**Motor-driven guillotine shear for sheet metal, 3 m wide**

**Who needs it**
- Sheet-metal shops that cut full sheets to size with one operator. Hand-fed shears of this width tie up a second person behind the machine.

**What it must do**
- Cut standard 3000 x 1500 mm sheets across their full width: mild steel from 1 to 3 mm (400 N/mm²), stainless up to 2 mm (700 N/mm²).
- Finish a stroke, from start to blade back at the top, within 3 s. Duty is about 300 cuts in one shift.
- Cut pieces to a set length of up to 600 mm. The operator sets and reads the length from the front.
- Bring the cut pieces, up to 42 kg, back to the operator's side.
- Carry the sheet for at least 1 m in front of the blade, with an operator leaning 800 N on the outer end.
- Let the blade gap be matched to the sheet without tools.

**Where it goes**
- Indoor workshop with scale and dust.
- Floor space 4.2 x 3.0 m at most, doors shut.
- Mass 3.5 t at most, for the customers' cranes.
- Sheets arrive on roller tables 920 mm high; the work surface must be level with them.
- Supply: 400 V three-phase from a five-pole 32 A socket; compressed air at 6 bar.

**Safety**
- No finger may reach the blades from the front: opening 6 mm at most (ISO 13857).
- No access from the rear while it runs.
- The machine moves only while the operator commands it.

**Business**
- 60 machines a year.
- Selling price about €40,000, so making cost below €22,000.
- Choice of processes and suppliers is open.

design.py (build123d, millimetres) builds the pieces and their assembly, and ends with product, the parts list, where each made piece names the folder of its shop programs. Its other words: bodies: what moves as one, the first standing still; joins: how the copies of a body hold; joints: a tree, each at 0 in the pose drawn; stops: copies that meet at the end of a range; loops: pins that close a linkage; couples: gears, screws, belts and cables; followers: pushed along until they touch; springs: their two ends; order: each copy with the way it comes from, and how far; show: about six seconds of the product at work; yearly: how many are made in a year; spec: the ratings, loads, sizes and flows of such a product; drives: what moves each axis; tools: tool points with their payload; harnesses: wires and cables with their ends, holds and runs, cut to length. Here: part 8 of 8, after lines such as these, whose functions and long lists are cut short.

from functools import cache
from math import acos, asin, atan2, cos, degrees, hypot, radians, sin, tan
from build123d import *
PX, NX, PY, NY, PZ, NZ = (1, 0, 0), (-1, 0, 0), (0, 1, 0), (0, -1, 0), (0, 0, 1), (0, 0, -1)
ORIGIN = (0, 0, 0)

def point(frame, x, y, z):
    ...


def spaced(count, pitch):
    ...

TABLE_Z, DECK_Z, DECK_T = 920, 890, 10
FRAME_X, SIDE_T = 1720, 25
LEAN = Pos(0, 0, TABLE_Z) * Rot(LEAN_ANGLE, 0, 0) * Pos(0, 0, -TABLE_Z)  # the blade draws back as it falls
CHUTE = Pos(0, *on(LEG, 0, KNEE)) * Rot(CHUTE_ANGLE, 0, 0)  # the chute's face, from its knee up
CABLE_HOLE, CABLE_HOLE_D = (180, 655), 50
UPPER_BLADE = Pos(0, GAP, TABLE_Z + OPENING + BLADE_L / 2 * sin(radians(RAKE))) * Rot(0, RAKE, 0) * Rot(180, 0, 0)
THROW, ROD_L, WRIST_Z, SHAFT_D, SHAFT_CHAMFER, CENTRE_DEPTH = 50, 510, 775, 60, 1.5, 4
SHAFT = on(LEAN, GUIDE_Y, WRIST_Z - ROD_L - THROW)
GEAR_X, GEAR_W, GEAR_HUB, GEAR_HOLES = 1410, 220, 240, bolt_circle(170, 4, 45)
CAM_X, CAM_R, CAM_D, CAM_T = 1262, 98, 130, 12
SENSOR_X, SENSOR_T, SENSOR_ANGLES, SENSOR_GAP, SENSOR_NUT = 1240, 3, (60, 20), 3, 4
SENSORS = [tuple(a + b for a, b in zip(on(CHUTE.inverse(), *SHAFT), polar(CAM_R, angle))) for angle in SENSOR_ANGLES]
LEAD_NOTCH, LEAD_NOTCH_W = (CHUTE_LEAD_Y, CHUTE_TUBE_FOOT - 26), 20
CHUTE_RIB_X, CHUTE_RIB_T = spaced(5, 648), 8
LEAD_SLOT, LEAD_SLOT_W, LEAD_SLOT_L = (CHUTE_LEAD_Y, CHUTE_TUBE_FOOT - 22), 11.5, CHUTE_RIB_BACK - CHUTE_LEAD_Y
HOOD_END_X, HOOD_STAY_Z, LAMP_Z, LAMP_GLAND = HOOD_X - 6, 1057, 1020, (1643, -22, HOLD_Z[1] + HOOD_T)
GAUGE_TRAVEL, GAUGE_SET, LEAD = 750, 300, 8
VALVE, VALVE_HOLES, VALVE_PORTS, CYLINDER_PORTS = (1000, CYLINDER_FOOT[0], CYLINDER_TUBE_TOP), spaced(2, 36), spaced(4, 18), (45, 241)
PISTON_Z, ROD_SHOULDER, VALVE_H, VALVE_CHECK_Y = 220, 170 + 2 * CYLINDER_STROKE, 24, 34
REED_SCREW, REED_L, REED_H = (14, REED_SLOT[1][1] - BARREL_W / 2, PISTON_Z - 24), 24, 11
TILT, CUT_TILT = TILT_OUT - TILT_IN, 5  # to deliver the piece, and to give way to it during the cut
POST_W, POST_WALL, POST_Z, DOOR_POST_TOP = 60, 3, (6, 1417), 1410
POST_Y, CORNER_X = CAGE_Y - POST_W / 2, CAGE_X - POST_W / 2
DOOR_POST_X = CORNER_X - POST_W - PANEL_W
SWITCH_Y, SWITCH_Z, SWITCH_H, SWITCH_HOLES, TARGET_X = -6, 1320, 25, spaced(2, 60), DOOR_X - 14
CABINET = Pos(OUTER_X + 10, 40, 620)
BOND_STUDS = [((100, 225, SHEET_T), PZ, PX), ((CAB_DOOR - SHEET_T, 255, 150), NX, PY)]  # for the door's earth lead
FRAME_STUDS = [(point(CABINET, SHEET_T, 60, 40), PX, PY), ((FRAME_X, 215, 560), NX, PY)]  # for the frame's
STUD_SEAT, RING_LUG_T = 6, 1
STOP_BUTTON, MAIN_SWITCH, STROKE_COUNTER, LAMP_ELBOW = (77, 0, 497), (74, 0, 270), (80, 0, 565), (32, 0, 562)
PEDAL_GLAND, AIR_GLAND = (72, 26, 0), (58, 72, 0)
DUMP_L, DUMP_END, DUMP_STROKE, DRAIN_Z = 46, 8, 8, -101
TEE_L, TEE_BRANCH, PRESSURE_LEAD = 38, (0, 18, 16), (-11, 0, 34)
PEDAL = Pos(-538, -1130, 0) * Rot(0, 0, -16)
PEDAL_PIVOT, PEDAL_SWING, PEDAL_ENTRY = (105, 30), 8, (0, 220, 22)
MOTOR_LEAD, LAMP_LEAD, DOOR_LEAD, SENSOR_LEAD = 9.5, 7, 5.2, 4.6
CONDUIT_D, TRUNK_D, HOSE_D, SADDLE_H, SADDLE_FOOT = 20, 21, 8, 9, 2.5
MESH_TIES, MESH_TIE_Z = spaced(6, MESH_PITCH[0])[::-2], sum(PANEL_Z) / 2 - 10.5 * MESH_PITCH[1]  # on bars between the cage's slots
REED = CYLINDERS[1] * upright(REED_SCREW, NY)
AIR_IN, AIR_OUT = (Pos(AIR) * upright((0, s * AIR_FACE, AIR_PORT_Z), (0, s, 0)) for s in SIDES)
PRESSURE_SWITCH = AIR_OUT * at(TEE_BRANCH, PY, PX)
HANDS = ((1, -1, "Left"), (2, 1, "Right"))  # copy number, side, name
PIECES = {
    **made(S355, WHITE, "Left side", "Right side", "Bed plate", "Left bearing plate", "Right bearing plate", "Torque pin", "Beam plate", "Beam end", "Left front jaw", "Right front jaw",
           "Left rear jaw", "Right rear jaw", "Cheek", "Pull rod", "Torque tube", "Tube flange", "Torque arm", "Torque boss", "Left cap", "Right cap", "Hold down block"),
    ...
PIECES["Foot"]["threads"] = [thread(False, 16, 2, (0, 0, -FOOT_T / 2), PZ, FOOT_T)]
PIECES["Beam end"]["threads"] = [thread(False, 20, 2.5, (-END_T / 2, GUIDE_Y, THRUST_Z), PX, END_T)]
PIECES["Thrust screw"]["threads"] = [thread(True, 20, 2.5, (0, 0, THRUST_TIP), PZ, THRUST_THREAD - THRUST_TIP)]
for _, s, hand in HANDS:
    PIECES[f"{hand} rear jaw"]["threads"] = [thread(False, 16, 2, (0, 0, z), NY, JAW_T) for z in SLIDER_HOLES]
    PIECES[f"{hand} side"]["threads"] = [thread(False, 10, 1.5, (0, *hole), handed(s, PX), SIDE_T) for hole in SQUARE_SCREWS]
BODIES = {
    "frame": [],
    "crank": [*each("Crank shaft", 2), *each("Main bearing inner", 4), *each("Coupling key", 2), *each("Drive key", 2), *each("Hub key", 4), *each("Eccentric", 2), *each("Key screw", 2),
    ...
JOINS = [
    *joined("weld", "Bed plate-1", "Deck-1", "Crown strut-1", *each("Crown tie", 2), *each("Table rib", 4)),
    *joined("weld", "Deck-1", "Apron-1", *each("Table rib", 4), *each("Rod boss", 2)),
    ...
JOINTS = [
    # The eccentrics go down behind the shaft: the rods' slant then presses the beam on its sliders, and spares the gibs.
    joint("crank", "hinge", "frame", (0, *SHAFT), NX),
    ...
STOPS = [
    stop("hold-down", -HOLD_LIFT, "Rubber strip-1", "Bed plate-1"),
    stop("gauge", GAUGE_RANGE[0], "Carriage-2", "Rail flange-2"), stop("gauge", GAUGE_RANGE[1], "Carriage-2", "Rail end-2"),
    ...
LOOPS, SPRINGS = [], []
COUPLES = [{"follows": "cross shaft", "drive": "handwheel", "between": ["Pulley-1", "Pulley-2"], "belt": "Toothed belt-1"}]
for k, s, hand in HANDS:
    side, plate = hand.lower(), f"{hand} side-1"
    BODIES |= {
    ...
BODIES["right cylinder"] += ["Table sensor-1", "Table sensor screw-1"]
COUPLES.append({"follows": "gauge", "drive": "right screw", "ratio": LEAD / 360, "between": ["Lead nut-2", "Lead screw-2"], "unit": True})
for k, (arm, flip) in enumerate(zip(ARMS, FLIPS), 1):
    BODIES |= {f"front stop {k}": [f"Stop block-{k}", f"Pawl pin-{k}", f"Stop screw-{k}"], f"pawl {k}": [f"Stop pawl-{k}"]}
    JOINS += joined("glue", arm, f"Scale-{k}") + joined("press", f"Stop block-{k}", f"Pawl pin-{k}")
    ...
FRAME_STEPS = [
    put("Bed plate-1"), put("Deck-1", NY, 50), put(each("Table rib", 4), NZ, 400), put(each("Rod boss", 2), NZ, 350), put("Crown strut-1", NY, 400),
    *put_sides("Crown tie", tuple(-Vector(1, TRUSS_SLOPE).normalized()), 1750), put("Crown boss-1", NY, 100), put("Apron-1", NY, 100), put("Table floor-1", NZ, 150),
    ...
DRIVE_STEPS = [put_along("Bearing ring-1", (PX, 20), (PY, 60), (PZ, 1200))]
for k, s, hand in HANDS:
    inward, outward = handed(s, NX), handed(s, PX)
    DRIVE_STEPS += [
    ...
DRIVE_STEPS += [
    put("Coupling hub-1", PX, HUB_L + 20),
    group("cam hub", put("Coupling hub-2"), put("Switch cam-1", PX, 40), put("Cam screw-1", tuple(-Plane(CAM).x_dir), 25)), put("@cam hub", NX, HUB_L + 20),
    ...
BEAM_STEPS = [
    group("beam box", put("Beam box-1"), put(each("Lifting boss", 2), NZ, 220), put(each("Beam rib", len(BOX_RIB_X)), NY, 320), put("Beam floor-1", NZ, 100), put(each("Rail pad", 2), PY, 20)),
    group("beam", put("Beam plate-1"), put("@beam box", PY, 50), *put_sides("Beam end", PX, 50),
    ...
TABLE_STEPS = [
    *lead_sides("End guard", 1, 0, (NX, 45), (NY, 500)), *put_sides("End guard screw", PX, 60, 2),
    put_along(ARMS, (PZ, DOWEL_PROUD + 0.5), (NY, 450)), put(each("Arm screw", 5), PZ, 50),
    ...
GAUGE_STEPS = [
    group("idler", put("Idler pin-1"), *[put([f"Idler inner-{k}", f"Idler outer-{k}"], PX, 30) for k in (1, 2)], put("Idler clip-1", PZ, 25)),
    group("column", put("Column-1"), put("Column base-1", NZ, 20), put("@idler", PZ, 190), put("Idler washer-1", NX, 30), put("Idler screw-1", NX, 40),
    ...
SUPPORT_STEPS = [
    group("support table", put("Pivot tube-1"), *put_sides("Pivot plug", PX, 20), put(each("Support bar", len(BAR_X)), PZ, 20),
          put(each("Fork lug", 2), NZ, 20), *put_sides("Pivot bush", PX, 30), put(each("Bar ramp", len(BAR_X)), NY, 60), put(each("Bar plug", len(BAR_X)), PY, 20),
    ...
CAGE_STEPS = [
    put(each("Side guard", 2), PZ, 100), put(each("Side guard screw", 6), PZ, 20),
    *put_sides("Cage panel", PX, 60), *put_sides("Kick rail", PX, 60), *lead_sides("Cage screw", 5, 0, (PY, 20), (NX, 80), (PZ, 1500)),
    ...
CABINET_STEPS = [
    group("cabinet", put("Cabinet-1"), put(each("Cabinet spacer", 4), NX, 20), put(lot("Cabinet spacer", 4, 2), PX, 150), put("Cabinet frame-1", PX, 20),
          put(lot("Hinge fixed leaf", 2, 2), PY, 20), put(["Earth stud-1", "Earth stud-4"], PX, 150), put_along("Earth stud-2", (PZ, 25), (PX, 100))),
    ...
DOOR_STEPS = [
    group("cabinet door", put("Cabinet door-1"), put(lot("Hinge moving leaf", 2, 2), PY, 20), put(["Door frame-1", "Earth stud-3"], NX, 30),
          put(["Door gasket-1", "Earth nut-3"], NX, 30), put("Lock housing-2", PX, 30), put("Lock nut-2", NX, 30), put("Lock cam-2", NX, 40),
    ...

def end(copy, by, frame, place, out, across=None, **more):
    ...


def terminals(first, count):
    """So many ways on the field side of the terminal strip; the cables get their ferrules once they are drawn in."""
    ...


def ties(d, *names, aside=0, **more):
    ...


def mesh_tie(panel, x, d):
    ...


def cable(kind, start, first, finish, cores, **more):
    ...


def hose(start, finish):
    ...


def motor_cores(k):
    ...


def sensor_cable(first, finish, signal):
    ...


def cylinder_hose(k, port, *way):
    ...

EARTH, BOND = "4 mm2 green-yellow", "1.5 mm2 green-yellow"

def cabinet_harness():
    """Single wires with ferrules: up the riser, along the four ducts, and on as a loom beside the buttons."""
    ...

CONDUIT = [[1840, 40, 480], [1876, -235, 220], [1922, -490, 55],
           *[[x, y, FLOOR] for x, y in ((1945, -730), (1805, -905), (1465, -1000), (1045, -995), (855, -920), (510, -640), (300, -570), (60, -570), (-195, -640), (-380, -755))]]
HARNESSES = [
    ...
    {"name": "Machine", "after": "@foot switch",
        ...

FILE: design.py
     "ends": {"terminals": terminals(8, 13), "left terminals": terminals(21, 6), "right terminals": terminals(27, 6),
              **{f"{hand.lower()} motor": end(f"Gearmotor case-{k}", "M23 6", Pos(s * GEAR_X, *SHAFT), (0, 482, 100), PY) for k, s, hand in HANDS},
              **{name: end(f"Crank sensor-{k}", "lead", CHUTE, (CAM_X - 53, *SENSORS[k - 1]), NX) for k, name in enumerate(("top sensor", "drop sensor"), 1)},
              "valve": end("Valve-1", "M12 4", Pos(VALVE), (80, -15, 15), NY, exit=list(PX)), "table sensor": end("Table sensor-1", "lead", REED, (0, -REED_L, REED_H - 3), NY),
              "door": end("Door switch-1", "lead", Pos(DOOR_POST_X - POST_W / 2, POST_Y, SWITCH_Z), (-12, SWITCH_Y, -40), NZ),
              "cabinet earth": end("Earth stud-4", "ring M6", Pos(FRAME_STUDS[0][0]), (STUD_SEAT, 0, 0), PY, PX, fitted_in_place=True),
              "frame earth": end("Earth stud-5", "ring M6", Pos(FRAME_STUDS[1][0]), (-STUD_SEAT, 0, 0), PZ, NX)},
     "holds": {"entry": {"by": "Cable entry-1", "at": [FRAME_X + 5, *CABLE_HOLE], "along": list(NX)},
               **ties(TRUNK_D, "outrigger 1", after="Outrigger screw-8"), **ties(19.5, "outrigger 2", "tube 1"), **ties(15, "tube 2", "tube 3"), **ties(MOTOR_LEAD, "tube 4", "tube 5", "tube 6"),
               **ties(DOOR_LEAD, "outrigger 3", "post 1", "post 2", "post 3"), **ties(2 * SENSOR_LEAD, "chute 1", "chute 2", after="Sensor screw-2"),
               "side mesh": mesh_tie(2, -MESH_TIES[0], DOOR_LEAD), **{f"rear mesh {k}": mesh_tie(4, x, DOOR_LEAD) for k, x in enumerate(MESH_TIES, 1)}},
     "runs": [["terminals", 87, "entry"], ["left terminals", 125, "entry"], ["right terminals", 155, "entry"], ["cabinet earth", 115, "entry"], ["entry", 110, "frame earth"],
              {"via": ["entry", 165, [1673, 230, CABLE_HOLE[1]], "outrigger 1", 425, "outrigger 2", 390, [1670, 830, 320], "tube 1", 330, "tube 2"], "cover": "ties"},
              ["tube 2", 450, "tube 3", 675, "tube 4", 665, "tube 5", 665, "tube 6", 405, [-1390, 800, 330], "left motor"],
              ["tube 1", 355, [1420, 800, 330], "right motor"], ["tube 2", 150, "valve"], ["tube 3", 250, [717, 885, 335], "table sensor"],
              ["outrigger 2", 340, "outrigger 3", 305, "side mesh", 295, [1678, 1374, MESH_TIE_Z], "rear mesh 1", 326, "rear mesh 2", 326, "rear mesh 3"],
              ["rear mesh 3", 400, [660, 1372, 490], "post 1", 292, "post 2", 292, "post 3", 145, [580, 1372, 1222], "door"],
              ["outrigger 1", 730, [1660, 430, 610], [1560, 420, 480], [1470, 330, 440], [1465, 180, 395], "chute 1"],
              ["chute 1", 219, *[list(point(CHUTE, CHUTE_RIB_X[-1] - x, *LEAD_SLOT)) for x in spaced(2, 50)], list(point(CHUTE, SENSOR_X, *LEAD_NOTCH)), "chute 2"],
              ["chute 2", 150, [1160, 140, 335], "drop sensor"], ["chute 2", 140, [1155, 102, 348], "top sensor"]],
     "wires": [["PE", "cabinet earth.1", "frame earth.1", f"{EARTH} flex", 0]],
     "cables": [*[cable("6x1.5 cable", f"{hand.lower()} terminals", 1, f"{hand.lower()} motor", motor_cores(k)) for k, _, hand in HANDS],
                sensor_cable(1, "top sensor", "TOP"), sensor_cable(3, "drop sensor", "DROP"), sensor_cable(5, "table sensor", "DOWN"),
                cable("3x0.75 cable", "terminals", 11, "valve", [("LOWER", "brown", 0.13), ("RAISE", "black", 0.13), ("0V", "blue", 0.13)]),
                cable("4x0.34 cable", "terminals", 7, "door", [("S11", "brown", 0.05), ("DOOR1", "white", 0.05), ("S21", "blue", 0.05), ("DOOR2", "black", 0.05)])]},
    {"name": "Pressure switch", "after": "@foot switch",
     "ends": {"terminals": terminals(6, 2), "switch": end("Pressure switch-1", "lead", PRESSURE_SWITCH, PRESSURE_LEAD, NX)},
     "holds": {"gland": {"by": "Lead gland-1", "at": list(point(CABINET * Pos(AIR_GLAND), 0, 0, -9)), "along": list(NZ)}},
     "runs": [["terminals", 95, "gland", 80, "switch"]], "cables": [sensor_cable(1, "switch", "AIR")]},
    {"name": "Foot switch", "after": "@foot switch",
     "ends": {"terminals": terminals(1, 5), "pedal": end("Pedal base-1", "lead", PEDAL, (0, 210, 22), PY)},
     "holds": {"gland": {"by": "Conduit gland-1", "at": list(point(CABINET * Pos(PEDAL_GLAND), 0, 0, -14)), "along": list(NZ)}},
     "runs": [["terminals", 116, "gland"],
              {"via": ["gland", 3890, *CONDUIT, "pedal"], "cover": "grey conduit 14"}],
     "cables": [cable("5x0.75 rubber cable", "terminals", 1, "pedal",
                      [("P11", "brown", 0.05), ("P12", "black", 0.05), ("P21", "grey", 0.05), ("P22", "blue", 0.05), ("PE", "green-yellow", 0)], d=9.2)]},
    {"name": "Lamp", "after": "@foot switch",
     "ends": {"plug": end("Lamp plug-1", "mould", CABINET * Pos(LAMP_ELBOW), (0, -15, 46), PZ), "lamp": end("Cut line lamp-1", "screw", Pos(), (*LAMP_GLAND[:2], LAMP_Z + 10), PZ)},
     "holds": {"gland": {"by": "Lamp gland-1", "at": list(point(Pos(LAMP_GLAND), 0, 0, 11)), "along": list(PZ)}},
     "runs": [["lamp", 95, "gland", 335, [1660, -50, 1210], [1705, -72, 1260], [1765, -62, 1278], [1787, 5, 1268], "plug"]],
     "cables": [cable("2x0.75 grey flex cable", "plug", 1, "lamp", [("LAMP", "brown", 1.25), ("0V", "blue", 1.25)], d=LAMP_LEAD)]},
    {"name": "Air feed", "after": "@foot switch",
     "ends": {"regulator": end("Hose fitting-1", "fitting", AIR_OUT, (0, 0, TEE_L + 20), PZ), "valve": end("Valve-1", "fitting", Pos(VALVE), (0, -34, VALVE_H / 2), NY)},
     "holds": ties(HOSE_D, "feed 1", "feed 2"),
     "runs": [["regulator", 1000, [1772, 220, 475], [1778, 330, 400], [1744, 470, 385], [1660, 600, 360], [1600, 900, 355], "feed 1"],
              ["feed 1", 303, "feed 2", 305, [1120, 900, 385], [1030, 850, 365], "valve"]],
     "cables": [hose("regulator", "valve")]},
    cylinder_hose(1, 0, 540, [900, 1055, 300], "hose 1", 504, "hose 2", 504, "hose 3", 340, [-660, 1050, 405]),
    cylinder_hose(1, 1, 585, [930, 1080, 325], "hose 1", 502, "hose 2", 502, "hose 3", 560, [-640, 1000, 580]),
    cylinder_hose(2, 0, 450, [850, 1090, 450]), cylinder_hose(2, 1, 670, [870, 1060, 590]),
    cabinet_harness(),
    {"name": "Door bond",
     "ends": {"cabinet": end("Earth stud-2", "ring M6", CABINET * Pos(BOND_STUDS[0][0]), (0, 0, STUD_SEAT), PY, PZ),
              "door": end("Earth stud-3", "ring M6", CABINET * Pos(BOND_STUDS[1][0]), (-STUD_SEAT, 0, 0), NZ, NX)},
     "runs": [["cabinet", 220, "door"]], "wires": [["PE", "cabinet.1", "door.1", "2.5 mm2 green-yellow flex", 0]]},
]

product = {
    "name": "Motorised guillotine shear 3140 x 3",
    "yearly": 60,
    "pieces": PIECES, "bodies": BODIES, "joins": JOINS, "joints": JOINTS, "stops": STOPS, "loops": LOOPS, "couples": COUPLES, "springs": SPRINGS,
    "followers": [{"joint": "hold-down", "between": ["Lift lug-2", "Lifter-2"], "toward": -1}],  # both lifters carry it
    "drives": [
        # Two gearmotors share the crank: 2 x 3 kW x 0.94 at 25 rpm, and 2.2 times that at pull-out. One is named for both
        {"joint": "crank", "by": ["Gearmotor case-2", "Gearmotor shaft-2"], "rated": 2150, "peak": 4700, "speed": 150, "brake": True},
        # Two cylinders of 1180 N at 6 bar, on a lever of 0.27 m. One is named for both
        {"joint": "support table", "by": ["Cylinder barrel-2", "Cylinder rod-2"], "rated": 640, "peak": 640, "speed": 50, "brake": False},
    ],
    "tools": [{"on": "Glide strip-9", "at": (0, GAUGE_TRAVEL / 2, TABLE_Z - 1), "payload_kg": 56},  # the largest piece: 3140 x 750 x 3
              {"on": "Blade-2", "at": point(LEAN * UPPER_BLADE, *ORIGIN), "payload_kg": 0}],
    "order": FRAME_STEPS + DRIVE_STEPS + BEAM_STEPS + TABLE_STEPS + GAUGE_STEPS + SUPPORT_STEPS + CAGE_STEPS + CABINET_STEPS + DOOR_STEPS,
    "harnesses": HARNESSES,
    "show": [{"move": {"main switch": 90, "gauge lock": 90}, "seconds": 0.4}, {"move": {"handwheel": 360 * 200 / LEAD}, "seconds": 1.5},
             {"move": {"gauge lock": 0, "pedal": PEDAL_SWING}, "seconds": 0.4}, {"move": {"crank": 40}, "seconds": 0.3, "steady": True},
             *[{"move": {"crank": crank, "support table": tilt}, "seconds": seconds, "steady": True}
               for crank, tilt, seconds in ((70, CUT_TILT, 0.2), (160, CUT_TILT, 0.6), (235, TILT, 0.5), (360, TILT, 0.85))],
             {"move": {"support table": 0}, "seconds": 0.7}, {"move": {"pedal": 0}, "seconds": 0.4}],
    "spec": {
        "size": [3710, 2592, None], "grams": 3150000,  # with the gearboxes' oil
        "volts": 400, "watts": 6000, "ip": 54,  # of cabinet, motors and switches; the mechanism is only guarded
        "mates": [["Support arm-2", "T-slot 10"], ["Regulator body-1", "G1/4 port"], ["Cabinet-1", "22 hole"]],
        # The crank's "rated" is the pull-out torque: the heaviest cut takes 1.6 times the steady torque for 0.7 s, and 0.75 times over the cycle
        "work": [{"drive": "crank", "by": "motor", "out": "beam", "travel": 2 * THROW, "newtons": 58500, "rated": 4700000},
                 {"drive": "handwheel", "by": "hand", "out": "gauge", "travel": GAUGE_TRAVEL, "newtons": 200}],
        # Only as far as the hose; the dump valve's inside is drawn open
        "flows": [{"of": "air", "bar": 6, "in": point(AIR_IN, 0, 0, DUMP_L + 25), "out": point(AIR_OUT, 0, 0, TEE_L + 18), "bore": 6}],
        "loads": [{"on": "Blade-1", "newtons": 58500, "way": NZ, "at": (0, -5, TABLE_Z)}, {"on": "Blade-2", "newtons": 58500, "way": PZ, "at": point(LEAN * UPPER_BLADE, 0, -5, 0)}],
    },
}
